Search teams, night patrols and inspection crews keep asking us for an aircraft that one person can carry in a backpack. Please design a folding quadcopter with a camera head on a three-axis gimbal. The head has to find people in the dark, show heat, give a wide view and measure distance out to 1,200 m. It should look from 45° above level to 135° below, and turn 45° each way in yaw and in roll. I want 38 minutes of hover on one battery with nothing mounted on top, and a gloved hand must be able to change that battery without tools.

Take-off mass has to stay under 2 kg, because many customers' permits stop there. Within that, keep 334 g for accessories on the roof. Our speaker and searchlight plug into USB-C and screw to two M2.5 threads 63.6 mm apart. Folded, with the propellers still on, it must drop into a case pocket of 290 x 180 x 150 mm. It flies in rain, so IP43. It will land on rough ground, sometimes on one foot first, and the camera must stay clear of the ground.

We expect to sell 8,000 a year. It's a premium product: crews pay for something that works every night, so cost comes after reliability. We're a drone builder with our own assembly line. At this number a part can have its own tooling, but the line works by hand with small fixtures and has no time to trim or match parts to each other.

---

**1. Turn the mission into loads**

- At 2 kg each rotor carries 4.9 N. Control and gusts need at least twice that.
- If one foot lands first, it may briefly take the whole weight, 20 N. At a rear foot, 162 mm from its hinge, that is 3.2 N·m. Full thrust gives less: 11.3 N x 0.155 m = 1.75 N·m at a front hinge. Landing therefore sizes the arms.

**2. Take the largest rotor that the spacing allows**

Hover power falls as the propeller grows. I choose 279 mm (11 inches) and budget 190 W. Four 8.07 Ah pouch cells in series hold 14.88 V x 8.07 Ah = 120 Wh, and 120 / 190 = 0.63 h.

- A 9 inch propeller needs about 22% more power, which leaves 31 minutes.
- A 12 inch one is 305 mm across, and the rotors on one side stand about 289 mm apart. The discs would overlap in plan by 16 mm, and the rear tips would run in the front rotors' wash.
- Cylindrical cells of 5 Ah and about 70 g would take eight pieces, 560 g against 448 g for the pouches. The mass limit has no room for that.

The motors are bought frameless 2312 sets of 750 rpm/V. They give 16 A x 0.0127 N·m/A = 0.2 N·m at peak.

**3. Fold the arms in two storeys**

The arms measure 155 and 164 mm from pivot to rotor. End to end that is 319 mm, too long for the pocket. So the front hinges sit 44 mm higher than the rear ones; the front arms fold back 108° above the rear arms, which fold forward 118°.

Rigid propellers laid along the arms would reach 140 mm past their motors and make the folded length about 460 mm. Each blade therefore pivots on a shouldered rivet and is thrown straight by the spin.

Arm tubes and roots are PA6-GF30. A front tube is 14 x 15 mm with a 1.3 mm wall; a rear one is 18.5 mm deep for its longer landing lever. At the front seam, landing gives 20 N x 93 mm / 170 mm³, about 11 MPa.

**4. Make the hinge hold against its own rotor**

Both the tilted thrust and the motor's reaction try to fold the arm. At peak that is 11.3 N x 17.6 mm + 0.2 N·m = 0.4 N·m.

A sprung face cam presses the arm onto a moulded stop, open and folded. Seated, the spring gives 135 N on a ramp of 3.44 mm per radian: 0.46 N·m before friction. Near the crest, with friction, I expect about 0.7 N·m. A plain friction hinge would lose its hold as it wears, and a separate lock is one more thing to forget in the dark.

Cam and post are metal injection moulded in 420 stainless steel and hardened; the post's journals are ground. Landing bends the post to about 125 MPa at its clip groove (210 N x 1.9 mm / 3.2 mm³), before the notch effect.

**5. Run the battery through the body**

On the roof, a pack would cover the satellite antenna, upward cameras and accessory port. A tunnel open at the tail leaves the roof free. Two side buttons release the pack, and a sponge pad, squeezed by 1 mm, starts it out with about 12 N. Six blade contacts meet it at the front.

The middle body carries the hinge forks, so it is PA6-GF30. The top shell and the hinge covers are PC-ABS.

**6. Drive the gimbal without gears**

Half a degree of gear play moves the aim by 10.5 m at 1,200 m. So each axis has the same direct drive, rated 0.01 N·m and 0.025 N·m at peak. I estimate that the head's imbalance asks 0.0055 N·m in pitch.

The roll axis rises 25° to the rear. This lifts the roll drive by about 19 mm and shortens the arm that comes down from the yaw drive.

All three cameras and the rangefinder sit on one cast frame, which also carries the pitch pivots, so their aim doesn't depend on how the housing is seated.

**7. Keep rotor shake out of the picture**

Four hollow silicone dampers of about 2 N/mm each carry a gimbal of about 220 g. √(8,000 / 0.22) / 2π = 30 Hz, well under the 83 Hz of rotors at about 5,000 rpm. Two wide-headed screws catch the gimbal if a damper tears.

**8. Let heat out and keep rain out**

A plastic belly would insulate the motor bridges. I cast it in magnesium AZ91D, with two ribs that touch the bridges through thermal pads. It weighs 36 g; in aluminium A380 it would weigh 54 g and put the loaded aircraft at 2,002 g. Wet steel eats bare magnesium, so the belly is coated and painted after drilling and its screws are set in sealant; a salt-spray test must show that this lasts. A 30 mm fan cools the processor's own heat sink and blows out through side slots.

The grille's slots are 0.9 mm, so a 1 mm wire can't enter. Mesh backs the side slots, and a lip stands inside the shell's seam.

**9. Lead cables through what turns**

Three phase wires and a lamp lead wrap round each hinge barrel; the front arms add an antenna lead. The gimbal's link passes through its hollow shafts. Stops in yaw, roll and pitch keep it from being wound up.

**Making**

- Injection moulding: body, shells, arms, roots, legs, battery case, hubs and blades. 8,000 sets a year pay for the moulds. Walls are mostly 1.1 to 1.3 mm.
- Die casting: belly in magnesium; head halves, optical frame, heat sink, yoke, yaw arm, bracket and camera bars in aluminium. All but the camera bars are then drilled, and tapped where a screw holds in them. Bearing and pivot seats are reamed.
- Turning: motor caps and bases, the gimbal drives' bases and bells, lens rings. Fits that must run true are cut in one set-up where they can be.
- Rubber moulding: dampers, hinge grommets, foot pads and port covers.
- Bought: motor sets, bearings, cells, cameras, rangefinder, radars, fan, connectors and screws.

**Assembly and service**

1. Build the motors. Bond each root into its tube, thread the leads, and fit motor, lamp and leg.
2. Slide each root between its lugs and push the hinge cartridge in from below.
3. Fit the motor board and main board from below, then the belly with its ten screws.
4. Fit the optics to their frame, close the head and join the three axes while threading the link.
5. Hang the gimbal on its dampers, screw its lower base to the belly and add the two keeper screws.
6. Fit the gimbal board, then close the top shell with its deck, navigation board and cameras.
7. Slide in the battery, and press and twist on the propellers. The two directions have different keys.

For service, the low boards are reached by taking off the gimbal's lower base and the belly. Two screws hold each hinge cartridge, whose bush must then be drawn out of the root; the rear ones also need the belly off.

**Check against the brief**

- Under 2 kg: met as drawn, not yet shown with the hinge catches below, and to be tested. The mass budget gives 1,650 + 334 = 1,984 g. The 16 g left must cover all four catches, so each has to stay under 4 g. That leaves next to no margin, so the first aircraft must be weighed.
- 334 g payload: short of thrust in front, and to be tested. Four rotors give 45 N at peak against 19.6 N of weight, but the roof port lies 129 mm ahead of the rotors' middle. With the gimbal out there too, the front pair has slightly less than twice the thrust that it needs to hover. The port and its threads must move back until it has twice, and the satellite antenna, upward cameras and upward radar out from under what is mounted there, with the compass clear of the speaker's magnet; how far has to be worked out.
- 38 minutes: missed in practice. The sum gives 37.9 minutes, but that empties the battery; a landing reserve of 10% leaves 34. With full payload I expect about 29 minutes, or 26 with that reserve. Landing with the reserve after 38 minutes takes at least 108 g more of cells, in a longer pack: with 15 g allowed for the catches, the aircraft then weighs 1,773 g and hovers on 190 W x (1,773 / 1,650)^1.5 = 212 W, and 212 W x 0.633 h / 0.9 = 149 Wh. Would you give up that much payload, or accept 34 minutes?
- Accessory interface: met, USB-C and two M2.5 inserts 63.6 mm apart.
- Case pocket: met, about 253 x 161 x 145 mm with blades folded.
- Camera travel: met, with the yaw and pitch stops 2° beyond the range.
- Night, heat and wide view: met by the chosen modules' ratings.
- 1,200 m: not shown. That is the rangefinder's full rating, before the loss in its window. Its reach on a dark target through that glass must be worked out, and a stronger module chosen if it falls short.
- Battery change: to be tested. It needs no tools, but the buttons and the pull against six blade contacts need a trial with gloves.
- Camera clear of the ground: met on flat ground only, about 39 mm with the head level and at least 26 mm at any pitch and roll. Legs 10 mm shorter would leave 29 and 17 mm. On rough ground a taller stone under the head would still touch it. Landing trials must show whether this height is enough; the pocket leaves only 150 - 145 = 5 mm more. If the head needs more than that, the front legs must fold on their own.
- One-foot landing: to be tested. The upper hinge lug sees about 25 MPa under the pin, but from the weight alone. The impact at the real sink rate comes on top; arm, root and lug must be recalculated with it before the trial.
- IP43: to be tested. It rests on overlaps, glue beads and mesh.
- Hand assembly without matching parts: intended, not yet proven; fits come from tooling and reaming. The root's spigot has just 0.08 mm a side in its tube, so the tolerances of both mouldings must be added up against that.
- Works every night: open. Hinges, the leads that wrap round them and the battery contacts need an endurance run, for a number of folds and battery changes still to be set with you.
- Cost: not costed.

The closest mechanical margin is the fold cam: 0.46 N·m against 0.4 N·m at peak thrust if friction gives nothing. In fast forward flight, drag also pushes the front arms toward their folded place. A folding arm would drop the aircraft, so each hinge needs a catch that snaps in by itself as the arm opens. The first test is whether the catch holds at peak thrust with that drag added. The rear feet also end higher than the front ones, so the aircraft stands nearly 5° nose up.

The catches and the moved port, satellite antenna, upward cameras, upward radar and compass are not yet in the model that follows, nor is the longer pack that 38 minutes with the reserve would take. Please don't release it for flight until the catches are in, nor for accessories until the port has moved and the loaded aircraft, with its catches, has been weighed under 2 kg.

design.py (build123d, millimetres) builds the pieces and their assembly, and ends with product, the parts list, where each made piece names the folder of its shop programs. Its other words: bodies: what moves as one, the first standing still; joins: how the copies of a body hold; joints: a tree, each at 0 in the pose drawn; stops: copies that meet at the end of a range; followers: pushed along until they touch; springs: their two ends; cables: drawn only; order: each copy with the way it comes from, and how far; show: about six seconds of the product at work; bends: pressed aside as the other moves; yearly: how many are made in a year; spec: the ratings, loads, sizes and flows of such a product; drives: what moves each axis; tools: tool points with their payload; balances: it walks, flies, swims or balances. Part 1 of 4:

FILE: design.py
"""Folding quadcopter with a three-axis camera gimbal.

The fuselage is drawn level, nose toward -y and its left side toward +x; STANCE sets it on its four feet.
An arm's frame stands on its motor seat, z along the rotor and x outward; the gimbal's lies where its three axes meet.
"""
import math
from collections import namedtuple
from functools import cache

from build123d import *


# ---- Fuselage
WALL, CORNER_R = 1.3, 0.6  # the wall, and the radius inside where two walls meet
SKIN = [  # y; floor z and x; then x and z of the lower shoulder, seam, upper shoulder and two creases; crown z
    (-165, 122.6, 34, 38.6, 124.4, 39.2, 127.8, 38.6, 130.6, 35.5, 133, 30, 134.2, 136),
    (-151, 119.6, 35.5, 40.6, 122, 41.5, 126.3, 40.8, 130, 37.4, 134, 31.5, 136, 138.6),
    (-129, 116.8, 37, 43, 119.5, 44.1, 123.9, 43.2, 128, 37.8, 135.2, 31, 138.5, 141.7),
    (-100, 114.6, 37.5, 43.6, 116.8, 44.6, 120.7, 43.4, 127, 36.6, 136.4, 29.6, 140.3, 143.6),
    (-76, 112.5, 37, 43.2, 114.4, 44.2, 118.3, 42.8, 126.6, 34.8, 136.4, 28.6, 140.7, 144.1),
    (-53, 112, 31.5, 37.4, 117.6, 38.8, 122, 37.8, 128, 34, 135.2, 28, 140.5, 144),
    (-20, 112.5, 30.5, 36, 118.8, 37, 123, 36.2, 128, 33.2, 134.4, 27.6, 139.9, 143.6),
    (33, 114, 30, 34.8, 120.4, 35.6, 124.5, 34.9, 128.4, 32, 133.6, 27, 138.1, 141.4),
    (70, 118, 29.5, 34.6, 121.6, 35.3, 125.6, 34.6, 129, 31.6, 133, 26.4, 135, 138),
    (84, 119.3, 29, 34.3, 122, 35, 126, 34.3, 129.2, 31, 132.2, 25.5, 133.4, 135.8),
]
SKIN_BLENDS = (2, 1.8, 1, 0.7, 0.6, 1.2, 20)  # how far each corner of a section is blended
SEAM = [(-76, 118), (-53, 122)]  # y and z of the two kinks in the top shell's seam
SEAM_SLOPES = (-0.11, 0.03)
RIM = [(12, 54), (22, 47.5)]  # y and z of the step in the belly's seam
FLANK_X, FLANK_Z, FLANK_LEAN = 32.7, 84, 0.03
CHEEK = [(-82.5, 54), (-110, 115)]  # the flank's front edge
BAY = [(-78.2, 40), (-79.3, 88), (-100, 116)]  # back wall of the gimbal bay
BAY_X = 30.3
FLANK_END, TAIL_Y, SKIRT_Y = 69.4, 74.6, 79.5
FLOOR_Z, BREATHER = 64, (0, -30)  # underside of the battery tunnel, and the hole that lets air to the pack
LIP_RUNS, LIP_H, LIP_T = [(-148, -24.5), (-18.5, 55.5)], 1.2, 0.9  # the lip that stands inside the top shell's seam
NOSE_Y, NOSE_R, BEZEL_T = -162.8, 88, 2
TAIL_BULGE_Y, TAIL_R = 80.8, 72
FRONT_EYE, REAR_EYE = (34.2, -157.6, 126.6), (27.6, 77.2, 126)  # faces of the stereo cameras
EYE_BARREL_D, EYE_RING_D, EYE_D = 16.1, 13.6, 11
EYE_BACK, EYE_KEY, BAR_T, BAR_H = 6, 6, 2, 9.2  # from a camera's face back to its bar; its square tail; the bar's thickness and height
BAR_SCREWS = {FRONT_EYE: (24.5, 126.6), REAR_EYE: (21, 130.9)}  # x and z
BEACON, BEACON_D = (0, -90.3, 142.4), 16.5
TOP_FISHEYES = [(0, -28.2, 142.2), (0, 62, 137.2)]
BELLY_FISHEYES = [(0, -43.5, 43), (0, 61.4, 43)]
FISHEYE_BEZEL_D, FISHEYE_D = 15, 7
PORT, PORT_W, PORT_L = (0, -129.3, 143.8), 13.5, 21
ACCESSORY_HOLE = (31.8, -128, 136.2)
NOSE_SCREWS = [(37, -146), (37.6, -127)]
FLANK_SCREWS, FLANK_SCREW_LEAN = [(33.7, -21.5, 118.6), (33.2, 59, 120.8)], 22
BOSS_D, PILOT_D, CLEAR_D, HEAD_ROOM_D = 4.4, 1.6, 2.2, 4.2  # for 2 mm thread-forming screws
SMALL_PILOT_D, SMALL_CLEAR_D = 1.4, 1.9  # for 1.7 mm ones
DECK_Z, DECK_X, DECK_Y, DECK_SCREWS = 116.7, 29.4, (-72, 68), [(20, -66), (20, -40), (20, 42)]
DECK_T = 1.1
NAV_Z, TOP_BOARD_Z, TOP_BOARD_SCREWS = 127, 135.8, [(0, -110), (0, -77.5)]
GIMBAL_BOARD_Z, GIMBAL_BOARD_SCREWS = 121, [(14, -109)]
LOW_BOARD_Z, MOTOR_BOARD_SCREWS, MAIN_BOARD_SCREWS = 58, [(9, -61.5), (9, -35)], [(20.9, -26.6), (12, 58)]
BOARD_T = 1
CARD_Z, CARD_SLOT = 57, (16, 7)  # for a microSD card, 11 x 15 x 1, and a fingertip

# ---- Belly
BELLY_Z, SPINE_X, BELLY_FRONT = 44, 21.5, -77.5
WING = [(32, 21), (49.5, 37), (49.5, 60), (32, 71.5)]
BELLY_SCREWS, WING_SCREW = [(26.5, -68.5), (27.5, -21.2), (27.5, 29.8), (27.2, 66.8)], (43.2, 43.5)
FAN_Y, FAN_SIZE, FAN_T, FAN_HOLES = -13.5, 30, 6, 24
LAMP_Y, LAMP_X, BELLY_POST = 14.7, 6.1, (24.6, 14.7, 40)
RADAR_Y, RADAR_COVER = 35.3, (40, 20.6)
RADAR, FRONT_RADAR_Z = (38, 14, 2), 128.5
VENT_PITCH, VENT_W = 2.8, 1.5
GRILLE_W, MESH_T = 0.9, 0.2  # the grille's slots and the mesh behind the vents keep out a 1 mm wire
BRIDGE_X, BRIDGE_Y, BRIDGE_RIB_Z, BRIDGE_PAD = 18, -52.5, 55.7, (3.2, 35, 1.5)  # two ribs draw the motor bridges' heat into the belly, through pads squeezed by a fifth

# ---- Battery: 158.4 x 74.3 x 50.7 over its catches
PACK_Y, PACK_Z, PACK_X, PACK_SPLIT = (-71.4, 87), (65.6, 116.3), 29.8, 106.5
PACK_WALL = 1.25
CELL = (54, 112, 11)
CATCH_Y, CATCH_TIP_X, CATCH_TRAVEL, HOOK_Y = 66, 37.15, 2.5, 54.55
CATCH_WINDOWS, SHUT_OFF = [(CATCH_Y, 7.85, 15.2), (HOOK_Y, 4.75, 8.4)], 3.5  # y, least width and height of each, and the lean of its sides
PLUG_Z, PLUG, SOCKET, BLADE_PITCH = 72, (24, 4.6), (24, 7), 3.6
PACK_PAD, PACK_PAD_Z = (28, 10, 7), 82  # squeezed by 1 mm, it holds the pack against its hooks with about 12 N, and pushes it out when they let go
BUTTON_Z, BUTTON_D, BUTTON_FLANGE_D, BUTTON_FLANGE_Z = 90, 8, 10.4, 10.05

# ---- Arms. seat: middle of the motor seat; heading, droop, roll: of the arm; hinge, lean, fold: its pivot and range;
# offset, depth: the tube's axis in the arm's frame; seam: where tube and root meet; root, tip: the tube's width and height
Arm = namedtuple("Arm", "seat heading droop roll hinge lean fold offset depth seam root tip lobes leg_screws tab spin")
FRONT = Arm((184, -144.3, 84.4), -22, 10, -2, (43, -80.5, 101), 4.5, 108, 6.4, 6.5, -122, (14, 15), (13, 11.6), 110, (78, 186, 268), -28, -1)
REAR = Arm((179, 145.2, 57.4), 29.6, 2.6, 6, (42, 55.5, 57.4), 0, -118, -7, 3.6, -124, (14, 18.5), (11.6, 15), 30, (78, 175, 302), -61, 1)
TUBE_WALL, SPIGOT_L, GLUE_GAP = 1.3, 24, 0.08
SEAT_D, SEAT_H, SEAT_RECESS, SEAT_FLOOR = 30.4, 14, 4, 1.6
LEG_SCREW_R, LEG_FLANGE_T, LAMP_ANGLE, LAMP_W, LAMP_H = 11.3, 2.2, 10, 12, 7
Leg = namedtuple("Leg", "top top_size foot turn")
FRONT_LEG, REAR_LEG = Leg((3.6, -0.6), (20, 17), (-11.95, 7.86, -96), 150), Leg((5.6, 1.2), (14, 12.5), (-0.88, 2.78, -43.24), -14)
FOOT_SIZE, FOOT_T, LEG_STRIPE = (12, 11), 1.6, (4.4, 50)
ANTENNA, ANTENNA_SOCKET = (6, 1, 62), 2

# ---- Hinge cartridges; heights are from the middle of the root
ROOT_H, ROOT_FLANGE_D, ROOT_FLANGE_T, ROOT_BARREL_D, ROOT_BORE = 12.7, 16.2, 1.7, 12.4, 9.4
LUG_GAP, LUG_T, STOP_X = 13, 3.3, -8.6
OPEN_LAND, FOLDED_LAND = (3.6, 5.6), (5, 8.5)  # from and to where each horn lies on the stop
CARTRIDGE_D, POST_D, POST_TOP, PLATE_T, PLATE_SCREW, INSERT = 10.2, 4, 8.9, 1.2, (-4.5, 6.6), (3, 3)
JOURNAL_D, JOURNAL_BORE, JOURNAL_TOP, PIN_D, GRINDING_STOCK = 10.16, 9, -4.25, 3.98, 0.12  # the post's two ground journals; the lower one is a cup that holds the cams' grease
CAM_VALLEY, CAM_RISE, CAM_SEAT, CAM_SLOPE, CAM_CREST = -8.4, 1.1, 0.6, 0.06, 70  # a lobe sits CAM_SEAT below the crest; slope in mm a degree, a 44 degree ramp; crest in degrees
CAM_FLOOR, CAM_RIB_Z, CAM_RIBS, RIB_W = (-6.9, -5.9), (-3.9, 2.4), (-45, 0, 45, 135, 180, 225), 1.4
BUSH_Z, BUSH_SEAT, CLIP_GROOVE = (3.6, 5.6), 9, (3.2, 0.65)
HINGE_SPRING = (7.2, 1.4, round(BUSH_Z[0] - CAM_FLOOR[1], 2), 11.5)  # outside, wire, fitted and free length: 135 to 175 N; on ramps packed with PTFE grease the arm holds 0.7 N m
WINDOW, WINDOW_Y, GROMMET_L, WINDOW_X = (4.6, 9.8), 2.2, 1.9, {FRONT: -11.25, REAR: -11.85}  # WINDOW_X: the inside of the wall

# ---- Rotor motors and propellers
MOTOR_D, MOTOR_H, CAN_Z = 28.6, 17, (0.6, 15.7)
STATOR_D, STATOR_Z, SLOTS, POLES = 23, (1.2, 13.2), 12, 14
MOTOR_SCREW_R, TUBE_D, SHAFT_D, BEARING = 8.5, 11, 4, (4, 9, 4)
BEARING_Z = (-SEAT_RECESS, 9.4)
PROP_SEAT_D, PROP_SEAT_H, PROP_SCREW_R = 19.6, 4.2, 7.4
HUB_Z, HUB_W, HUB_DISC_D, HUB_T, HUB_PLATE_T, PIVOT_R, BLADE_T = 22, 8.4, 14, 1.8, 1.9, 9, 2.6
RIVET_HEAD, RIVET_SHOULDER_D, RIVET_D, RIVET_TAIL, PIVOT_PLAY = (5, 0.5), 3.5, 2.5, (3.8, 0.45), 0.2  # the shoulder sets the fork's gap
SPRING_GROOVE = (7, 10, 1.2)  # in the motor cap: inside, outside and depth
BLADE_FOLD = 95
BLADE = [  # radius, leading and trailing edge, thickness, angle
    (15, 4.2, -4.2, 2.4, 0), (18, 4.9, -5.2, 2.4, 6), (22, 6.7, -7.5, 2.3, 14), (28, 8.8, -11.3, 2.1, 20), (33, 9.8, -14, 2, 22), (39, 9.8, -15, 1.9, 22),
    (56, 9.3, -14.5, 1.7, 20), (84, 8, -13.2, 1.5, 15.5), (112, 6.5, -11.4, 1.3, 12), (123, 5.7, -10, 1.2, 11), (131, 4.6, -7.2, 1.1, 10), (139.5, 3.3, -2.8, 1, 9.5)]
BLADE_EDGE = 0.82
PROP_ANGLES = (52, -67.5, -60, 61)  # from the cross axis: front left, front right, rear left, rear right

# ---- Gimbal
GIMBAL, ROLL_RISE = (0, -133, 58), 25
HEAD_W, HEAD_H, HEAD_CORNER, HEAD_WALL = 52.6, 57, 6, 1.2
UPPER_FACE, LOWER_FACE, HEAD_BACK, FACE_STEP = 23.5, 26.3, 22.6, 6.4
THERMAL, STARLIGHT, WIDE, RANGER = (-12.3, 16.3), (-5.4, -9.7), (15.4, -10.5), (10.8, 16.2)
RANGER_AXIS = (8.4, 16.6)
RANGER_WINDOW, HEAD_SCREW, SIDE_SCREW = (24, 14), (20.6, 22.8), (12.3, 9)
FRAME_Y = (10.7, 14)
YOKE_X, YOKE_S, YOKE_H, YOKE_BOSS_D, PITCH_CUP_D = (27, 33), (36.3, 42), 13, 21, 19
DRIVE_D, DRIVE_L, DRIVE_SCREW_R, DRIVE_LEAD_R, DRIVE_BEARING = 20.6, 10.4, 7.6, 7, (4, 7, 2.5)
DRIVE_PILOT, DRIVE_NUT, DRIVE_THREAD = (9, 1.5), (5.6, 5, 1.6), (4, 0.35)  # the base's spigot and its length; the nut's outside, flats and height; its thread
YAW_CUP_D, YAW_CUP_Z, YAW_BELL_Z, ROLL_BELL_S = 27.5, (41.5, 51), 43.7, 38.7  # the cup clears the corners of the head at any pitch and roll
PITCH_RANGE, ROLL_RANGE, YAW_RANGE, OVERRUN = (-135, 45), 45, 45, 2  # the stops stand OVERRUN degrees beyond the range
CUP_FLOOR, STOP_PIN, STOP_PIN_R, YAW_DOG = 2.4, (3, 6), 7, (24, 1.8)  # the dog's width in degrees and its height
BRACKET_T, STRUT_X, SEAT_STOCK = 1.6, (9.4, 17.8), 0.5
DAMPERS, DAMPER_GAP, DAMPER_GRIP, DAMPER_LIP = [(23, -124, 113.7), (21.8, -83.6, 48)], 6, 1.6, 1.1
DAMPER_NECK, DAMPER_BORE, DAMPER_WALL = 5, 3, 0.9  # hollow, 40 Shore A: about 2 N/mm each, so the gimbal rides at 30 Hz, far under the rotors' 80
KEEPER, KEEPER_POST, KEEPER_HOLE, KEEPER_HEAD, KEEPER_Z = (22.5, -113.8), 4, 6.6, 8, 118.6  # two wide-headed screws catch the gimbal if a damper tears
BASE_X, BASE_Y, BASE_Z, BASE_SCREW = 22.5, (-87.5, -57), 41.6, (18.2, -63.5)

STANCE = Pos(0, 0, -0.07) * Rot(-4.8, 0, 0)


# ---- Sketches and features that many pieces share
def outline(points):
    """A closed outline through (u, v) or (u, v, corner radius)."""
    corners = []
    for k, (u, v, *radius) in enumerate(points):
        here = Vector(u, v)
        if radius and radius[0]:
            a, b = ((Vector(*p[:2]) - here).normalized() for p in (points[k - 1], points[(k + 1) % len(points)]))
            half = math.acos(a.dot(b)) / 2
            reach = radius[0] / math.tan(half)
            corners.append((here + a * reach, here + (a + b).normalized() * radius[0] * (1 / math.sin(half) - 1), here + b * reach))
        else:
            corners.append((here,))
    edges = []
    for corner, following in zip(corners, corners[1:] + corners[:1]):
        if len(corner) > 1:
            edges.append(Edge.make_three_point_arc(*corner))
        if (corner[-1] - following[0]).length > 1e-5:
            edges.append(Edge.make_line(corner[-1], following[0]))
    return Wire(edges)


def blended(points):
    """A closed section through (u, v, blend), each corner rounded off over that length."""
    corners = []
    for k, (u, v, blend) in enumerate(points):
        here = Vector(u, v)
        a, b = (Vector(*p[:2]) - here for p in (points[k - 1], points[(k + 1) % len(points)]))
        corners.append((here + a * min(blend / a.length, 0.45 if blend < 5 else 0.8), here, here + b * min(blend / b.length, 0.45 if blend < 5 else 0.8)))
    return Wire([e for c, n in zip(corners, corners[1:] + corners[:1]) for e in (Edge.make_bezier(*c), Edge.make_line(c[2], n[0]))])


def inset(points, by, radii=True):
    """The outline moved inward all round."""
    turn = math.copysign(1, sum(a[0] * b[1] - b[0] * a[1] for a, b in zip(points, [*points[1:], points[0]])))
    moved = []
    for k, (u, v, *radius) in enumerate(points):
        here = Vector(u, v)
        a, b = (here - Vector(*points[k - 1][:2])).normalized(), (Vector(*points[(k + 1) % len(points)][:2]) - here).normalized()
        shift = Vector(-a.Y - b.Y, a.X + b.X) * (turn * by / (1 + a.dot(b)))
        if radii and radius and radius[0]:
            radius = [max(radius[0] - by * turn * math.copysign(1, a.cross(b).Z), 0.2)]
        moved.append((u + shift.X, v + shift.Y, *radius))
    return moved


def rect(w, l, r=0, at=(0, 0)):
    return [(at[0] + a * w / 2, at[1] + b * l / 2, r) for a, b in ((1, -1), (1, 1), (-1, 1), (-1, -1))]


def symmetric(half):
    """An outline from its half at u >= 0."""
    return [*half, *((-u, *rest) for u, *rest in reversed(half) if u)]


def pairs(spots):
    """Each spot on the left and on the right."""
    return [(side * x, *rest) for x, *rest in spots for side in (1, -1)]


def polar(r, angle):
    return r * math.cos(math.radians(angle)), r * math.sin(math.radians(angle))


def wedge(angle, middle=0.0, r=12):
    """An outline that opens by the angle from the origin, and reaches beyond r."""
    return [(0, 0), *(polar(1.3 * r, middle + side * angle / 2) for side in (-1, 0, 1))]


def stack(levels, on=Plane.XY):
    """A solid ruled through (height, outline) levels."""
    return Solid.make_loft([on.offset(z) * outline(points) for z, points in levels], ruled=True)


def pad(points, z0, z1, draft=1.0, on=Plane.XY):
    """The outline at z0, extruded to z1 and narrowing by the draft."""
    if not draft:
        return Solid.extrude(on.offset(z0) * Face(outline(points)), on.z_dir * (z1 - z0))
    return stack([(z0, points), (z1, inset(points, abs(z1 - z0) * math.tan(math.radians(draft))))], on)


def block(x0, x1, y0, y1, z0, z1):
    return pad([(x0, y0), (x1, y0), (x1, y1), (x0, y1)], z0, z1, 0)


def turned(profile, at=(0, 0), on=Plane.XY):
    """The (radius, height) profile revolved about the plane's normal."""
    return on * (Pos(*at[:2]) * Solid.revolve(Plane.XZ * Face(outline(profile)), 360, Axis.Z))


def post(d, z0, z1, at=(0, 0), draft=1.0, on=Plane.XY):
    """A boss or cored hole, d across at z0 and narrowing toward z1."""
    return turned([(0, z0), (d / 2, z0), (d / 2 - abs(z1 - z0) * math.tan(math.radians(draft)), z1), (0, z1)], at, on)


Drill = namedtuple("Drill", "at along d depth tap tap_depth countersink ream", defaults=(0, 0, 0, 0))


def drilled(hole):
    """What a drill takes out, with its point, thread and countersink."""
    r = (hole.ream or hole.d) / 2
    profile = [(r, 0), (r, hole.depth), (0, hole.depth + 0.6 * r), (0, 0)]
    if hole.tap:
        profile[:1] = [(hole.tap / 2, 0), (hole.tap / 2, hole.tap_depth), (r, hole.tap_depth)]
    if hole.countersink:
        profile[:1] = [(hole.countersink / 2, 0), (profile[0][0], hole.countersink / 2 - profile[0][0])]
    return turned(profile, on=Plane(hole.at, z_dir=hole.along))


def coved(room, end):
    """A room with the corners round its floor (end 0) or its ceiling (-1) rounded."""
    solid = room.solid()
    return solid.fillet(CORNER_R, solid.faces().sort_by(Axis.Z)[end].edges())


def join(*solids):
    add(list(solids))


def cut(*solids):
    add(list(solids), mode=Mode.SUBTRACT)


def keep(solid):
    add(solid, mode=Mode.INTERSECT)


def drill(holes):
    cut(*map(drilled, holes))


def spin(profile):
    """Revolves a (radius, z) profile about z."""
    with BuildPart() as piece:
        with BuildSketch(Plane.XZ):
            add(Face(outline(profile)))
        revolve(axis=Axis.Z)
    return piece.part


def tube_part(bore, outside, length):
    return spin([(bore / 2, 0), (outside / 2, 0), (outside / 2, length), (bore / 2, length)])


def mirrored(part, about=Plane.XZ):
    with BuildPart() as piece:
        add(part.mirror(about))
    return piece.part


def evenly(rows, count):
    """Rows at even steps, on curves through the given ones that never overshoot them."""
    rates = [[(v - u) / (b[0] - a[0]) for u, v in zip(a, b)] for a, b in zip(rows, rows[1:])]
    slopes = [rates[0], *([2 * p * q / (p + q) if p * q > 0 else 0 for p, q in zip(a, b)] for a, b in zip(rates, rates[1:])), rates[-1]]
    found = []
    for i in range(count):
        s = rows[0][0] + i * (rows[-1][0] - rows[0][0]) / (count - 1)
        k = max(j for j in range(len(rows) - 1) if rows[j][0] <= s + 1e-9)
        h = rows[k + 1][0] - rows[k][0]
        t = (s - rows[k][0]) / h
        found.append([(1 + 2 * t) * (1 - t) ** 2 * a + t * (1 - t) ** 2 * h * p + t * t * (3 - 2 * t) * b + t * t * (t - 1) * h * q
                      for a, b, p, q in zip(rows[k], rows[k + 1], slopes[k], slopes[k + 1])])
    return found


def other_side(place):
    """The same frame on the right side of the aircraft: x and z are mirrored, so y turns round."""
    plane = Plane(place)
    origin, x_dir, z_dir = (Vector(-v.X, v.Y, v.Z) for v in (plane.origin, plane.x_dir, plane.z_dir))
    return Plane(origin, x_dir, z_dir).location


def spot(place, *point):
    return (place * Pos(*point)).position


def heading(place, *way):
    return spot(place, *way) - place.position


FRONT_VIEW = Plane.XZ  # u is x, v is z, heights run toward the nose
SIDE_VIEW = Plane.YZ  # u is y, v is z, heights run toward +x


# ---- Fuselage
def seam_z(y):
    (y0, z0), (y1, z1) = SEAM
    return z0 + SEAM_SLOPES[0] * (y - y0) if y < y0 else z1 + SEAM_SLOPES[1] * (y - y1) if y > y1 else z0 + (z1 - z0) * (y - y0) / (y1 - y0)


def flank_x(z):
    return FLANK_X + FLANK_LEAN * (z - FLANK_Z)


def below_seam():
    return pad([(-220, 0), (140, 0), (140, seam_z(140)), *SEAM[::-1], (-220, seam_z(-220))], -120, 120, 0, SIDE_VIEW)


def below_rim():
    return pad([(-220, 0), (140, 0), (140, RIM[1][1]), *RIM[::-1], (-220, RIM[0][1])], -120, 120, 0, SIDE_VIEW)


@cache
def skin(wall=0.0):
    """The cabin from nose to tail, or the room that lies a wall inside it."""
    sections = []
    for y, floor_z, floor_x, *rest, crown in evenly(SKIN, 26):
        corners = [(floor_x, floor_z), *zip(rest[::2], rest[1::2]), (0, crown)]
        points = symmetric([(*corner, blend) for corner, blend in zip(corners, SKIN_BLENDS)])
        sections.append(FRONT_VIEW.offset(-y) * blended(inset(points, wall, radii=False)))
    return Solid.make_loft(sections)


def behind_nose(depth):
    """All that lies behind the nose's arc, moved back by depth."""
    return post(2 * (NOSE_R - depth), 90, 160, (0, NOSE_Y + NOSE_R), 0)


def cabin_span():
    return behind_nose(BEZEL_T).fuse(block(-60, 60, -120, TAIL_Y, 90, 160))


def hull(wall, z0, z1):
    """What lies between the flanks, less a wall."""
    return pad(symmetric([(flank_x(z0) - wall, z0), (flank_x(z1) - wall, z1)]), -100, 130, 0, FRONT_VIEW)


def behind_bay(wall):
    return pad([*((y + wall * 1.1, z) for y, z in BAY), (BAY[2][0] + wall * 1.1 - 0.5, 150), (110, 150), (110, BAY[0][1])], -60, 60, 0, SIDE_VIEW)


def skirt_plan(wall=0.0):
    """The body in plan under the tunnel, with its round tail."""
    return inset(symmetric([(40, -100), (40, 65), (0, SKIRT_Y + 12.8, 62)]), wall)


def flank_screw_planes():
    """Each stands where a screw's head bears, its normal along the shank."""
    return [Plane((x, y, z), x_dir=(0, 1, 0), z_dir=(-math.copysign(math.sin(math.radians(FLANK_SCREW_LEAN)), x), 0, math.cos(math.radians(FLANK_SCREW_LEAN))))
            for x, y, z in pairs(FLANK_SCREWS)]


def nose_screw_z(y):
    return seam_z(y) - 0.3


def front_radar_room():
    """It is let into the roof and the floor of the nose."""
    w, h, t = RADAR
    return pad(rect(w + 0.6, t + 0.4, 0, (0, FRONT_EYE[1] + EYE_BACK - t / 2)), FRONT_RADAR_Z - h / 2 - 0.1, FRONT_RADAR_Z + h / 2 + 0.1, 0)


def top_shell_holes():
    leaning = [Drill(p.origin + p.z_dir * 2, p.z_dir, SMALL_PILOT_D, 7) for p in flank_screw_planes()]
    x, y, z = TOP_FISHEYES[0]
    return [*leaning, Drill((x, y, z + 8), (0, 0, -1), FISHEYE_D + 0.2, 11)]


@cache
def top_shell_moulding():
    with BuildPart() as room:
        add(skin(WALL))
        cut(*(post(BOSS_D, nose_screw_z(y), 145, (x, y), -0.6) for x, y in pairs(NOSE_SCREWS)),
            *(post(BOSS_D, NAV_Z + BOARD_T, 146, at, -0.6) for at in pairs(DECK_SCREWS)),
            *(post(BOSS_D - 0.4, TOP_BOARD_Z + BOARD_T, 146, at, -0.6) for at in TOP_BOARD_SCREWS),
            *(pad(rect(6, 4, 1, (x - math.copysign(1.2, x), y)), seam_z(y) - 1, 140, -0.6) for x, y, _ in pairs(FLANK_SCREWS)))
        cut(*(post(7.6, ACCESSORY_HOLE[2] - 5.6, 145, at, -0.6) for at in pairs([ACCESSORY_HOLE])),
            *(post(d + 2, z - 1.2, 146, (x, y), -1) for (x, y, z), d in [(BEACON, BEACON_D), *((at, FISHEYE_BEZEL_D) for at in TOP_FISHEYES)]),
            pad(rect(RADAR[0] - 4, 1.2, 0, (0, 8)), 137, 146, -0.6), pad(rect(RADAR[0] - 4, 1.2, 0, (0, 18)), 137, 146, -0.6))  # ribs for the upper radar
    port = rect(PORT_W + 0.4, PORT_L + 0.4, PORT_W / 2 + 0.2, PORT)
    with BuildPart() as shell:
        add(skin())
        keep(cabin_span())
        cut(below_seam())
        join(stack([(138, inset(port, -4)), (PORT[2], inset(port, -0.2))]),
             pad(rect(1.8, 4.7, 0.5, (0, TAIL_Y - 2.4)), 135.6, 143, 2)
             & pad([(68.6, 135), (76, 135), (75, 142.4, 1), (72.4, 142.4, 1)], -2, 2, 0, SIDE_VIEW))  # guard of the rear fisheye
        cut(room.part, front_radar_room())
        cut(stack([(136.4, inset(port, -2.4)), (PORT[2] - WALL, inset(port, 1))]), pad(inset(port, 2.2), 138, PORT[2] + 1, 0))
        cut(post(BEACON_D + 0.2, BEACON[2], 147, BEACON, -1), post(5, 138, 147, BEACON, 0),
            *(post(FISHEYE_BEZEL_D + 0.2, z, 147, (x, y), -1) for x, y, z in TOP_FISHEYES), post(FISHEYE_D + 0.2, 133, 147, TOP_FISHEYES[1], 0))
        cut(*(post(3.5, ACCESSORY_HOLE[2] - 4.5, 145, at, 0) for at in pairs([ACCESSORY_HOLE])), *(post(4.8, ACCESSORY_HOLE[2], 145, at, -1) for at in pairs([ACCESSORY_HOLE])))
        cut(*(post(PILOT_D, 120, nose_screw_z(y) + 5.2, (x, y), 0) for x, y in pairs(NOSE_SCREWS)),
            *(post(PILOT_D + 0.08, NAV_Z, NAV_Z + 8.5, at, 0.55) for at in pairs(DECK_SCREWS)),
            *(post(SMALL_PILOT_D, 130, TOP_BOARD_Z + 5.6, at, 0) for at in TOP_BOARD_SCREWS))
    return shell.part


def make_top_shell():
    with BuildPart() as shell:
        add(top_shell_moulding())
        drill(top_shell_holes())
    return shell.part


def hinge_frame(arm):
    """On the pivot, in the middle of the root; x points outward."""
    return Pos(*arm.hinge) * Rot(arm.lean, 0, 0)


def lug(plan, z, t, x_end):
    """A hinge lug in the hinge's frame: its running face at z, t thick away from the root, drafted for the side slide."""
    slip = math.copysign(0.01, t)
    return pad(plan, z - t, z + 2 * t, 0) & pad([(-14, z - 14 * slip), (x_end, z + x_end * slip), (x_end, z + t - x_end * slip), (-14, z + t + 14 * slip)], -60, 60, 0, FRONT_VIEW)


FRONT_LOWER_LUG = [(-10.7, -13.1), (1, -10.5, 4), (7, -3.5, 4), (7, 4.5, 4), (-1, 9.6, 4), (-10.7, 12.8)]
REAR_UPPER_LUG = [(-10.4, -26), (5, -14.6, 3), (6, 2.5, 4), (-10.4, 10.5)]


def hinge_lugs():
    """The forks of the left side."""
    top, front, rear = LUG_GAP / 2, hinge_frame(FRONT), hinge_frame(REAR)
    upper = [(-10, -13), (2, -10.4, 3), (7.4, -5, 3), (7.4, 8.5, 3), (-1, 13, 3), (-10, 15)]
    brow = pad(upper, top - 1, 15, 0) & pad([(-11, top - 0.11), (8, top + 0.08), (7.6, top + 2.8, 1), (-1, 14), (-11, 14.8)], -30, 30, 0, FRONT_VIEW)
    wing = [(-10.9, WING[0][1] - REAR.hinge[1]), *((x - REAR.hinge[0], y - REAR.hinge[1], 3) for x, y in WING[1:3]), (-10.9, WING[3][1] - REAR.hinge[1])]
    stop = pad(rect(21.4, LUG_GAP + 2), -10.8, STOP_X, 10, SIDE_VIEW)
    fairing = pad([(-10.6, -13), (-2.8, -11.25, 0.4), (-2.8, -10.15, 0.4), (-10.6, -10.02)], -top - 1, top + 1, 0)
    return [front * brow, front * lug(FRONT_LOWER_LUG, -top, -LUG_T, 8), front * stop, front * fairing,
            rear * lug(wing, -top, -LUG_T - 0.5, 9), rear * lug(REAR_UPPER_LUG, top, 2.6, 8), rear * stop,
            rear * pad([(-10.6, -29.5), (-5, -22.6), (-5, -21.4), (-10.6, -21)], -top - 1, top + 1, 0)]


def hinge_pocket(more=0.0):
    """Cores out the brow over the front hinge."""
    plan = lambda x, y: inset([(-13 - x, -10.4 - y, 1), (-1.9 + x, -8.4 - y, 2), (-1.9 + x, 5.6, 2), (-2.9 + x, 10.3 + y, 2), (-13 - x, 12.6 + y, 1)], -more)
    return hinge_frame(FRONT) * stack([(LUG_GAP / 2 + 3.2 - more, plan(0, 0)), (20, plan(0.12, 0.95))])


def cable_window(arm):
    return hinge_frame(arm) * pad(rect(*WINDOW, 1.5, (math.copysign(WINDOW_Y, arm.fold), 0)), WINDOW_X[arm] - 0.5, STOP_X + 0.5, -0.6, SIDE_VIEW)


def catch_notch():
    return pad(rect(14, 16.4, 1.5, (CATCH_Y + 2.4, PACK_SPLIT)), 30, 40, -1, SIDE_VIEW)


def catch_rim():
    x = flank_x(PACK_SPLIT)
    return pad([(CATCH_Y - 6, PACK_SPLIT - 9.8, 2.6), (FLANK_END - 0.7, PACK_SPLIT - 9.8), (FLANK_END - 0.7, PACK_SPLIT + 9.8), (CATCH_Y - 6, PACK_SPLIT + 9.8, 2.6)], x - 0.5, x + 0.6, 12, SIDE_VIEW)


def card_slot():
    return pad(rect(*CARD_SLOT, 1, (0, CARD_Z)), -SKIRT_Y + 2.6, -SKIRT_Y - 2, 0, FRONT_VIEW)


def flank_screw_recesses():
    """On the left side; open toward the slide."""
    lean = math.radians(FLANK_SCREW_LEAN)
    return [pad([(x - 1.8 * math.cos(lean), z - 1.8 * math.sin(lean)), (x + 6, z + 6 * math.tan(lean)), (x + 6, z - 10.5), (x + 2.4, z - 10.5)], -y - 3, -y + 3, 0, FRONT_VIEW)
            & pad(rect(3.6, 20, 0, (y, z - 4)), x - 2, x + 7, -2, SIDE_VIEW) for x, y, z in FLANK_SCREWS]


def both_sides(solids):
    return [*solids, *(solid.mirror(Plane.YZ) for solid in solids)]


def body_holes():
    holes = [Drill(p.origin - p.z_dir, p.z_dir, SMALL_CLEAR_D, 7.5) for p in flank_screw_planes()]
    for arm in (FRONT, REAR):
        for frame in (hinge_frame(arm), other_side(hinge_frame(arm))):
            under, up = -LUG_GAP / 2 - LUG_T - 0.3, heading(frame, 0, 0, 1)
            holes += [Drill(spot(frame, 0, 0, under), up, CARTRIDGE_D - 0.2, LUG_T + 1.6, ream=CARTRIDGE_D), Drill(spot(frame, 0, 0, LUG_GAP / 2 - 0.3), up, POST_D - 0.15, 3.2 if arm is FRONT else 3.8, ream=POST_D)]
            holes += [Drill(spot(frame, PLATE_SCREW[0], side * PLATE_SCREW[1], under), up, INSERT[0], LUG_T + 0.6) for side in (1, -1)]
    holes += [Drill((x, y, RIM[1][1] - 0.3), (0, 0, 1), INSERT[0], LUG_T + 0.6) for x, y in pairs([WING_SCREW])]
    return [*holes, Drill((*BREATHER, 45), (0, 0, 1), 8, 22)]


def tunnel_room(wall):
    return hull(wall, FLOOR_Z + wall, 140) & behind_bay(wall)


def bilge_room(wall):
    """Under the tunnel's floor, where the boards lie."""
    x = flank_x(RIM[1][1]) - wall
    return pad(symmetric([(x + 0.08, 40), (x - 0.17, FLOOR_Z + WALL - wall)]), -100, 130, 0, FRONT_VIEW) & pad(skirt_plan(wall), 40, 70, 0.6) \
        & pad([(BAY[0][0] + wall - 0.4, 40), (BAY[0][0] + wall, 70), (110, 70), (110, 40)], -60, 60, 0, SIDE_VIEW)


def bay_room():
    return pad(symmetric([(BAY_X + 0.15, 40), (BAY_X - 0.6, 118)]), 60, 130, 0, FRONT_VIEW).cut(behind_bay(0))


def seam_lip(y0, y1):
    """On the left side; rain that enters the seam runs off outside it."""
    rows, sections = evenly(SKIN, 250), []
    for y in sorted({y0, y1, *(y for y, _ in SEAM if y0 < y < y1), *(y for y in range(-140, 50, 12) if y0 + 3 < y < y1 - 3)}):
        x, z = min(rows, key=lambda row: abs(row[0] - y))[5] - WALL - 0.55, seam_z(y)
        sections.append((-y, [(x - LIP_T - 0.1, z - 8), (x + 1.1, z - 8), (x + 1.1, z), (x, z), (x - 0.1, z + LIP_H), (x - LIP_T, z + LIP_H)]))
    return (stack(sections, FRONT_VIEW) & skin(WALL / 2)).cut(hinge_pocket())


def tunnel_fittings():
    """: the pack's guides, the dam across them, the ribs that stop the pack, and those that back its plug."""
    floor, nose = FLOOR_Z + WALL, PACK_Y[0] + (PACK_SPLIT - FLOOR_Z) * math.tan(math.radians(0.6))
    return [*(pad(rect(1.2, 136, 0, (x, 0)), FLOOR_Z, PACK_Z[0], 0) for x in (-22, 22)), pad(rect(64, 1.2, 0, (0, FLANK_SCREWS[1][1])), FLOOR_Z, PACK_Z[0], 0),
            *both_sides([pad([(26, -78.5), (27.6, -78.5), (27.6, nose), (26, nose)], FLOOR_Z, 86, 0.6),
                         pad([(7.4, -78.5), (8.8, -78.5), (8.8, PLUG_Y - PLUG[1] / 2), (7.4, PLUG_Y - PLUG[1] / 2)], floor - 0.5, PLUG_Z + 3, 0.55)])]


def floor_ways():
    """: the window that holds the plug, with the way for its blades, and a cable way at each side."""
    w, l = PLUG[0] / 2 + 0.15, PLUG[1] / 2 + 0.1
    return [pad(symmetric([(w, PLUG_Y - l), (w, PLUG_Y + l), (w - 2, PLUG_Y + l), (w - 2, -65, 1)]), 60, FLOOR_Z + WALL + 0.1, 0),
            *(pad(rect(12, 6.4, 1, at), 60, 68, 0) for at in pairs([(19.6, -73.6)]))]


@cache
def body_moulding():
    (y0, z0), (y1, z1) = CHEEK
    damper = DAMPERS[0]
    with BuildPart() as tub:
        add(hull(0, RIM[1][1], 126.5))
        keep(pad([(y0 + (y1 - y0) * (45 - z0) / (z1 - z0), 45), (y1, z1), (y1, 127), (FLANK_END - 0.6, 127), (FLANK_END, FLOOR_Z + WALL), (90, FLOOR_Z + WALL), (90, 45)], -40, 40, 0, SIDE_VIEW))
        keep(pad(skirt_plan(), 45, 128, 0.6))
        cut(bay_room())
    with BuildPart() as room:
        add(skin(WALL))
        join(coved(tunnel_room(WALL), 0), *both_sides([hinge_pocket()]))
        cut(*(post(HEAD_ROOM_D + 2.2, nose_screw_z(y), 110, (x, y), -0.6) for x, y in pairs(NOSE_SCREWS)),
            *(post(12, damper[2] + DAMPER_GAP + DAMPER_GRIP, 110, at, -1) for at in pairs([damper])),
            *(post(BOSS_D - 0.4, GIMBAL_BOARD_Z, 110, at, -1) for at in pairs(GIMBAL_BOARD_SCREWS)),
            *both_sides([pad([(PACK_X, y - 2.4), (36.5, y - 2.4), (36.5, y + 2.4), (PACK_X, y + 2.4)], FLOOR_Z, 128, 0.55) for _, y, _ in FLANK_SCREWS]),
            *both_sides([pad(rect(4, 2, 0, (PACK_X + 2, PACK_Y[0] + 10)), FLOOR_Z, PACK_SPLIT + 2, 0.55)]),
            *tunnel_fittings())
    with BuildPart() as bilge:
        add(coved(bilge_room(WALL), -1))
        cut(*(post(BOSS_D, belly_boss_z(y), 66, (x, y), -0.6) for x, y in pairs(BELLY_SCREWS)),
            *(post(BOSS_D, LOW_BOARD_Z + BOARD_T, 66, at, -0.6) for at in pairs(MOTOR_BOARD_SCREWS + MAIN_BOARD_SCREWS)))
        cut(*(pad(rect(4, 1.2, 0, (x + math.copysign(3, x), y)), belly_boss_z(y) + 1, 66, -0.6) for x, y in pairs(BELLY_SCREWS)))
    with BuildPart() as body:
        add(skin())
        keep(cabin_span())
        join(tub.part)
        join(*both_sides([*hinge_lugs(), catch_rim()]))
        keep(below_seam())
        cut(below_rim())
        cut(room.part, bilge.part)
        join(*both_sides([seam_lip(*run) for run in LIP_RUNS]))
        cut(*both_sides([cable_window(FRONT), cable_window(REAR), catch_notch(), *flank_screw_recesses()]))
        cut(*(post(HEAD_ROOM_D, nose_screw_z(y) - 1.5, 108, (x, y), -0.6) for x, y in pairs(NOSE_SCREWS)),
            *(post(9.4, damper[2] + DAMPER_GAP, 108, at, -1) for at in pairs([damper])))
        cut(*(post(CLEAR_D, 115, 130, at, 0) for at in pairs(NOSE_SCREWS)), *(post(DAMPER_NECK, 110, 125, at, 0) for at in pairs([damper])), *(post(KEEPER_HOLE, 112, KEEPER_Z, at, 0) for at in pairs([KEEPER])),
            pad(rect(3.2, DRIVE_LEAD_R + 3.2, 1.5, (0, GIMBAL[1] - DRIVE_LEAD_R / 2)), 110, 122, 0), *(post(SMALL_PILOT_D, GIMBAL_BOARD_Z - 4.5, 125, at, 0) for at in pairs(GIMBAL_BOARD_SCREWS)),
            *(post(PILOT_D, 45, belly_boss_z(y) + 6.8, (x, y), 0) for x, y in pairs(BELLY_SCREWS)),
            *(post(PILOT_D, 50, LOW_BOARD_Z + 6, at, 0) for at in pairs(MOTOR_BOARD_SCREWS + MAIN_BOARD_SCREWS)))
        cut(card_slot(), *floor_ways(), front_radar_room())
    return body.part


def belly_boss_z(y):
    return 54.5 if y < RIM[0][0] else 48.4


def make_middle_body():
    with BuildPart() as body:
        add(body_moulding())
        drill(body_holes())
    return body.part


def bar_frame(eye):
    """On the face of a camera bar, at the height of the cameras; z looks the way they do, and y up."""
    way = math.copysign(1, eye[1])
    return Plane((0, eye[1] - way * EYE_BACK, eye[2]), x_dir=(-way, 0, 0), z_dir=(0, way, 0))


def bar_screws(eye):
    x, z = BAR_SCREWS[eye]
    return pairs([(x, z - eye[2])])


def bar_posts(eye, length):
    return [post(3.6, 0, length, at, -0.6, bar_frame(eye)) for at in bar_screws(eye)]


def bar_pilots(eye):
    return [post(SMALL_PILOT_D, 0, 4.6, at, 0, bar_frame(eye)) for at in bar_screws(eye)]


def camera_bar(eye):
    """Carries both cameras of a stereo pair, each keyed by its square tail, so that they keep their calibration."""
    length = 2 * eye[0] + BAR_H
    with BuildPart() as bar:
        with BuildSketch():
            RectangleRounded(length, BAR_H, 2)
            with Locations(*bar_screws(eye)):
                Circle(2.6)
                Circle(SMALL_CLEAR_D / 2, mode=Mode.SUBTRACT)
            with GridLocations(2 * eye[0], 0, 2, 1):
                RectangleRounded(EYE_KEY + 0.06, EYE_KEY + 0.06, 0.5, mode=Mode.SUBTRACT)
        extrude(amount=-BAR_T)
        join(*(pad(rect(reach, 1.4, 0.5, (0, side * (BAR_H / 2 - 0.9))), -BAR_T, -BAR_T - 2, 3) for side, reach in ((-1, length - 2 * BAR_H - 1), (1, 2 * BAR_SCREWS[eye][0] - 6))))
    return bar.part


def make_front_camera_bar():
    return camera_bar(FRONT_EYE)


def make_rear_camera_bar():
    return camera_bar(REAR_EYE)

def make_nose_bezel():
    x, y, z = FRONT_EYE
    with BuildPart() as bezel:
        add(skin())
        keep(behind_nose(0))
        join(*(post(EYE_BARREL_D, 148, -y, at, 0.6, FRONT_VIEW) for at in pairs([(x, z)])))
        cut(behind_nose(BEZEL_T), block(-60, 60, -140, 100, 90, 160))
        join(*(bar_post & behind_nose(BEZEL_T / 2) for bar_post in bar_posts(FRONT_EYE, 9)))
        cut(*(post(EYE_RING_D + 0.1, -y - 1.6, 165, at, 0, FRONT_VIEW) for at in pairs([(x, z)])), *(post(EYE_D + 0.2, 150, 165, at, -0.6, FRONT_VIEW) for at in pairs([(x, z)])), *bar_pilots(FRONT_EYE))
        cut(*(post(EYE_RING_D + 0.1, 150, 165, at, 0, FRONT_VIEW) & block(-31.4, 31.4, -170, -140, 90, 160) for at in pairs([(x, z)])))
    return bezel.part


def make_tail_bezel():
    x, y, z = REAR_EYE
    bulge = [post(2 * (TAIL_R - wall), 100, 150, (0, TAIL_BULGE_Y - TAIL_R), 0) for wall in (0, WALL)]
    with BuildPart() as bezel:
        add(skin())
        keep(bulge[0].fuse(block(-50, 50, 60, y - 0.8, 100, 150)))
        join(*(post(EYE_BARREL_D, -TAIL_Y + 0.5, -y, at, 1, FRONT_VIEW) for at in pairs([(x, z)])))
        cut(block(-60, 60, -200, TAIL_Y, 90, 160))
        cut(bulge[1] & pad(rect(34, 11, 2, (0, z + 1)), -73, -82, 1, FRONT_VIEW))
        join(*bar_posts(REAR_EYE, TAIL_Y - y + EYE_BACK + 0.5))
        cut(*(post(EYE_D + 0.2, -TAIL_Y, -85, at, 0, FRONT_VIEW) for at in pairs([(x, z)])), *(post(EYE_RING_D + 0.1, -y + 1.6, -85, at, 0, FRONT_VIEW) for at in pairs([(x, z)])), *bar_pilots(REAR_EYE))
    return bezel.part


HOOD_Z = LUG_GAP / 2 + 2.7


def hinge_hood(wall):
    """Over the rear fork, in the hinge's frame."""
    z = HOOD_Z
    return stack([(z - wall, inset([(-16, -30), (5, -14.6, 3), (6, 2.5, 4), (-16, 13.2)], wall)), (z + 1.4 - wall / 2, inset([(-16, -29.8), (4.6, -14.4, 3), (5.6, 2.3, 4), (-16, 13)], wall)),
                  (17.4 - wall, inset([(-16, -29.4), (-8.4, -24.4, 3), (-8.4, 8, 4), (-16, 11.4)], wall))])


def make_rear_hinge_cover_left():
    with BuildPart() as cover:
        add(hinge_hood(0))
        cut(hinge_hood(1.1))
        cut(hinge_frame(REAR).inverse() * hull(0, 50, 90))
    return cover.part


def make_rear_hinge_cover_right():
    return mirrored(make_rear_hinge_cover_left())


def hinge_plate_plan(play=0.0):
    x, y = PLATE_SCREW
    return inset([(5.2, -3, 3), (5.2, 3, 3), (x + 1.1, y + 2.7, 2), (x - 2.2, y + 1.6, 1.8), (x - 2.2, -y - 1.6, 1.8), (x + 1.1, -y - 2.7, 2)], -play)


def make_front_hinge_cap_left():
    """Covers the cartridge under the front fork, in the hinge's frame."""
    z = -LUG_GAP / 2 - LUG_T - 0.1
    plan = [(-9.3, -12.75, 0.6), *FRONT_LOWER_LUG[1:5], (-9.3, 12.4, 0.6)]
    with BuildPart() as cap:
        add(stack([(z, plan), (z - 2, inset(plan, 0.15)), (z - 4.2, [(-9.1, -11.4, 0.6), (-1.5, -9.2, 4), (2.6, -3.5, 4), (2.6, 4.5, 4), (-2, 8.8, 4), (-9.1, 11.4, 0.6)])]))
        cut(pad(hinge_plate_plan(0.15), z + 1, z - PLATE_T, 0))
        with Locations(*((PLATE_SCREW[0], side * PLATE_SCREW[1]) for side in (1, -1))):
            cut(post(CLEAR_D, z - 6, z, draft=0), post(HEAD_ROOM_D, z - PLATE_T - 0.9, z - 6, draft=-1))
    return cap.part


def make_front_hinge_cap_right():
    return mirrored(make_front_hinge_cap_left())


def make_deck():  # the tunnel's roof
    y0, y1 = DECK_Y
    with BuildPart() as deck:
        add(pad(rect(2 * DECK_X, y1 - y0, 3, (0, (y0 + y1) / 2)), DECK_Z, DECK_Z + DECK_T, 0))
        join(*(pad(rect(1, y1 - y0 - 6, 0, (x, (y0 + y1) / 2)), DECK_Z + 1, DECK_Z + 3.6) for x in (-26, 26)),
             *(pad(rect(52, 1, 0, (0, y)), DECK_Z + 1, DECK_Z + 3.6) for y in (-14, 26)),
             *(post(HEAD_ROOM_D + 2, deck_boss_z(y), DECK_Z, (x, y), -0.8) for x, y in pairs(DECK_SCREWS)))
        floors = faces().filter_by(Plane.XY).filter_by_position(Axis.Z, DECK_Z + DECK_T - 0.01, DECK_Z + DECK_T + 0.01)
        rim = max(floors, key=lambda face: face.bounding_box().size.X).outer_wire().edges()
        fillet([edge for edge in floors.edges() if edge not in rim], CORNER_R)
        cut(*(post(HEAD_ROOM_D, deck_boss_z(y) - 1.2, DECK_Z - 1, (x, y), -0.8) for x, y in pairs(DECK_SCREWS)), *(post(CLEAR_D, 110, 130, at, 0) for at in pairs(DECK_SCREWS)))
        cut(*(pad(rect(16, 26, 4, at), 110, 125, 0) for at in pairs([(11, 6)])), pad(rect(24, 26, 4, (0, 46)), 110, 125, 0))
    return deck.part


def deck_boss_z(y):
    return NAV_Z if y < 0 else NAV_Z + BOARD_T


def make_port_cover():
    plan = rect(PORT_W, PORT_L, PORT_W / 2)
    with BuildPart() as cover:
        add(stack([(0, plan), (1.3, inset(plan, 0.1)), (1.9, inset(plan, 0.7))]))
        join(pad(inset(plan, 1.85), 0, -1.3, 0))
        cut(pad(inset(plan, 3.2), -2, 0.3, 1))
    return cover.part


def make_card_cover():
    """Its face looks along z; the tab stands off the skirt, for a fingernail."""
    plug = inset(rect(*CARD_SLOT, 1), -0.15)
    with BuildPart() as cover:
        add(stack([(0, inset(plug, -0.5)), (0.9, inset(plug, -0.1))]))
        join(pad(plug, 0, -1.6, 0), pad(rect(7, 5, 1.2, (0, CARD_SLOT[1] / 2 + 1.2)), 0.8, 1.8, 0))
        cut(pad(inset(plug, 1.3), -1.6, -0.2))
    return cover.part


def make_beacon_lens():
    r = BEACON_D / 2
    return spin([(4.7, 0), (r, 0), (r, 1.2), (6, 1.6), (5.6, 6.2, 4.6), (0, 6.2), (0, 4.9), (4.5, 4.9, 3.3)])


def make_fisheye_bezel():
    r = FISHEYE_BEZEL_D / 2
    return spin([(FISHEYE_D / 2 + 0.1, 0), (r, 0), (r, 1), (r - 1, 1.2), (4.4, 2.2), (FISHEYE_D / 2 + 0.1, 2.2)])


LENS_RING = [(EYE_D / 2 + 0.05, 0), (EYE_RING_D / 2 - 0.2, 0), (EYE_RING_D / 2, 0.2), (EYE_RING_D / 2, 1.6), (EYE_RING_D / 2 - 0.3, 1.9), (EYE_D / 2 + 0.35, 1.9), (EYE_D / 2 + 0.05, 1.6)]


def make_lens_ring():
    return spin(LENS_RING)


def make_stereo_camera():
    shoulder = 1.6 - EYE_BACK
    with BuildPart() as camera:
        add(turned([(0, shoulder), (4.5, shoulder), (4.5, 0), (EYE_D / 2, 0), (EYE_D / 2, 1.5), (4.6, 1.5), (3.6, 0.8), (2.4, 0.8), (2.4, 1.1), (1.2, 1.35), (0, 1.4)]))
        join(pad(rect(EYE_KEY, EYE_KEY, 0.6), shoulder, shoulder - BAR_T, 0))
    return camera.part


def make_fisheye_camera():
    with BuildPart() as camera:
        add(turned([(0, -2), (FISHEYE_D / 2, -2), (FISHEYE_D / 2, 2.6), (2.6, 2.6), (2.2, 3.7, 2), (0, 3.7)]))
        join(pad(rect(9, 9, 1), -1.2, -7, 0))
    return camera.part


def box_part(w, l, h, r=0.5):
    """A bought unit that is a plain block, standing on z = 0."""
    with BuildPart() as unit:
        with BuildSketch():
            RectangleRounded(w, l, r)
        extrude(amount=h)
    return unit.part


def make_radar():
    return box_part(*RADAR)


# ---- Belly
FAN_Z = BELLY_Z + 1.6


def belly_form(wall):
    """The belly's outside, or the room a wall inside it; it runs on above the seam."""
    x, z = flank_x(RIM[0][1]), BELLY_Z + wall
    trough = [symmetric([(half, front, 2), (half, 34, 2)]) for half, front in ((SPINE_X, BELLY_FRONT + 1.5), (x - 3.6, BELLY_FRONT + 0.6), (x - 0.3, BELLY_FRONT), (x, BELLY_FRONT - 0.2))]
    wings = symmetric([(x - 1.2, WING[0][1] - 0.6, 0), (*WING[1], 3), (*WING[2], 3), (0, SKIRT_Y + 10.6, 60)])
    pads = both_sides([stack([(z + 1, wing_pad(wall - 0.4)), (z - 0.9, wing_pad(wall))])])
    return stack([(z, inset(trough[0], wall * 0.4)), (BELLY_Z + 4.2 + wall * 0.6, inset(trough[1], wall)), (52 + wall * 0.3, inset(trough[2], wall)), (56, inset(trough[3], wall))]) \
        .fuse(stack([(z, inset(wings, 1.4 + wall * 0.6)), (z + 1.2 - wall * 0.5, inset(wings, 0.3 + wall)), (56, inset(wings, wall - 0.3))]), *pads)


def wing_pad(wall):
    return inset([(33, 32, 1.5), (47.4, 39, 2), (47.4, 59.6, 2), (33, 68.6, 1.5)], wall)


def belly_vents():
    return [pad(rect(3.8, VENT_W, 0, (x, FAN_Y + VENT_PITCH * (k - 7))), 43, 49, -1.2) for x in (-21.7, 21.7) for k in range(14)]


def belly_holes():
    fan = [Drill((a * FAN_HOLES / 2, FAN_Y + b * FAN_HOLES / 2, FAN_Z), (0, 0, -1), 1.6, 5.2, 2, 4.4) for a, b in ((1, 1), (-1, -1))]
    base = [Drill((x, y, BELLY_Z), (0, 0, 1), 1.6, 5.6, 2, 4.8) for x, y in pairs([BASE_SCREW])]
    feet = [Drill((x, y, z), (0, 0, 1), 2.5, 6.6, 3, 4.5) for x, y, z in pairs([BELLY_POST])]
    clear = [Drill((x, y, 42), (0, 0, 1), CLEAR_D, belly_boss_z(y) - 41.5) for x, y in pairs(BELLY_SCREWS + [WING_SCREW])]
    return fan + base + feet + clear


@cache
def belly_casting():
    z = BELLY_Z
    with BuildPart() as belly:
        add(belly_form(0))
        join(*(post(7, z + 5, at[2], at, 2) for at in pairs([BELLY_POST])))
        keep(below_rim())
        with BuildPart(mode=Mode.SUBTRACT):
            add(belly_form(WALL))
            cut(*(post(HEAD_ROOM_D + 2.4, 56, 42, at, -2) for at in pairs(BELLY_SCREWS + [WING_SCREW])),
                *(post(5, z + 4.6, 42, at, -2) for at in pairs([BASE_SCREW])), *(post(6.4, z + 6, 42, at, -2) for at in pairs([BELLY_POST])),
                pad(rect(FAN_SIZE, FAN_SIZE, 3, (0, FAN_Y)), FAN_Z, 42, -3))
        join(*(post(HEAD_ROOM_D + 0.8, belly_boss_z(y) - 1.4, belly_boss_z(y), (x, y), 2) for x, y in pairs(BELLY_SCREWS)))
        join(*(pad(rect(*BRIDGE_PAD[:2], 1, at), BRIDGE_RIB_Z, z + 1, -2) for at in pairs([(BRIDGE_X, BRIDGE_Y)])))
        panel = symmetric([(19.5, BASE_Y[1] + 1.2, 2), (19.5, 21.4, 3), (21.9, 24, 3), (21.9, 72.4, 2), (0, 81.4, 48)])
        join(pad(panel, z + 0.2, z - 0.4, 8).cut(pad(inset(panel, 0.9), z + 0.3, z - 0.5, -8)))  # the bead round the middle panel
        frame = rect(34, 32, 5, (0, FAN_Y))
        lamps = rect(31, 18, 9, (0, LAMP_Y))
        join(stack([(z + 0.5, frame), (z - 1.6, inset(frame, 0.9))]), stack([(z + 0.5, lamps), (z - 0.8, inset(lamps, 0.7))]),
             *(post(19, z + 0.5, at[2], at, 15) for at in BELLY_FISHEYES))
        join(*(pad(rect(1.3, y1 - y0, 0.6, (side * x, (y0 + y1) / 2)), z + 0.3, z - 0.9, 5) for side in (1, -1) for x in (11.6, 14.5, 17.4) for y0, y1 in ((-54.5, -37), (48, 72.5))),
             *(pad(rect(1.7, 5, 0.7, (0, y)), z + 0.3, 38.8, 3) for y in (-32.6, 50.4, 72.4)))  # ribs, and guards for the fisheyes
        cut(post(27, 40, 50, (0, FAN_Y), -2), pad(inset(lamps, 2), 40, 50, 0), pad(rect(RADAR[0] - 2, RADAR[1] - 1, 2, (0, RADAR_Y)), 40, 50, 0),
            *(post(FISHEYE_D + 0.2, 40, 50, at, 0) for at in BELLY_FISHEYES), *(pad(rect(10, 10, 1, at), at[2] + 1.2, 50, -3) for at in BELLY_FISHEYES))
        cut(*belly_vents(), *(pad(rect(VENT_W, 2, 0, (VENT_PITCH * (k - 5.5), FAN_Y + side * 17.6)), 40, 50, 0) for k in range(12) for side in (1, -1) if side > 0 or abs(k - 5.5) > 1))
        cut(*(post(HEAD_ROOM_D, belly_screw_z(x, y), 40, (x, y), -2) for x, y in pairs(BELLY_SCREWS + [WING_SCREW])))
    return belly.part


def belly_screw_z(x, y):
    return RIM[1][1] - 2.2 if y > RIM[0][0] else belly_boss_z(y) - 2


def make_belly():
    with BuildPart() as belly:
        add(belly_casting())
        drill(belly_holes())
    return belly.part


def make_fan_grille():
    plan = rect(29, 28.4, 3)
    with BuildPart() as grille:
        add(stack([(0, plan), (-1.2, inset(plan, 0.4))]))
        for k in range(8):
            x = VENT_PITCH * (k - 3.5)
            cut(pad(rect(GRILLE_W, 2 * math.sqrt(11.9 ** 2 - x * x), 0.4, (x, 0)), -2, 1, 0))
        join(pad(rect(25, 1.2), 0, 2.4))
    return grille.part


def make_vent_mesh():
    z, x = BELLY_Z + WALL, SPINE_X - 0.4 * WALL
    fold = [(x, z), (x + 3.8, z + 2.37), (x + 3.8, z + 2.37 + MESH_T), (x, z + MESH_T)]
    with BuildPart() as mesh:
        add(pad(symmetric(fold), -FAN_Y - 20, -FAN_Y + 21, 0, FRONT_VIEW))
        cut(pad(rect(FAN_SIZE + 1, FAN_SIZE + 1, 3, (0, FAN_Y)), 40, 50, 0), *(post(7.8, 40, 50, at, 0) for at in pairs(BELLY_SCREWS[1:2])),
            *(pad(rect(5, 4, 0, at), 40, 50, 0) for at in pairs([(BRIDGE_X, BRIDGE_Y + BRIDGE_PAD[1] / 2 - 1.4)])))
        cut(*(pad(rect(0.6, 37.4, 0, at), 40, 50, 0) for at in pairs([(u, FAN_Y - 0.7) for u in (20.3, 21.6, 22.6)])),
            *(pad(rect(32, 0.6, 0, (0, FAN_Y + side * v)), 40, 50, 0) for side in (1, -1) for v in (17.1, 18.1)))
    return mesh.part


def make_radar_cover():
    plan = rect(*RADAR_COVER, 3)
    with BuildPart() as cover:
        add(stack([(0, plan), (-1.1, inset(plan, 0.4))]))
        join(pad(rect(RADAR[0] - 2.3, RADAR[1] - 1.3, 1.9), 0, 1.2, 0))
        cut(pad(rect(RADAR[0] - 4.3, RADAR[1] - 3.3, 1), 0, 2, 0))
    return cover.part


LAMP_SIZE, LAMP_WINDOW_T = (26.8, 13.8), 1.1
LAMP_PLAN = rect(*LAMP_SIZE, LAMP_SIZE[1] / 2)
GATE_ROOM = 0.6  # left free for what stands of a gate


def make_lamp_window():
    with BuildPart() as window:
        add(pad(LAMP_PLAN, LAMP_WINDOW_T, 0, 1))
    return window.part
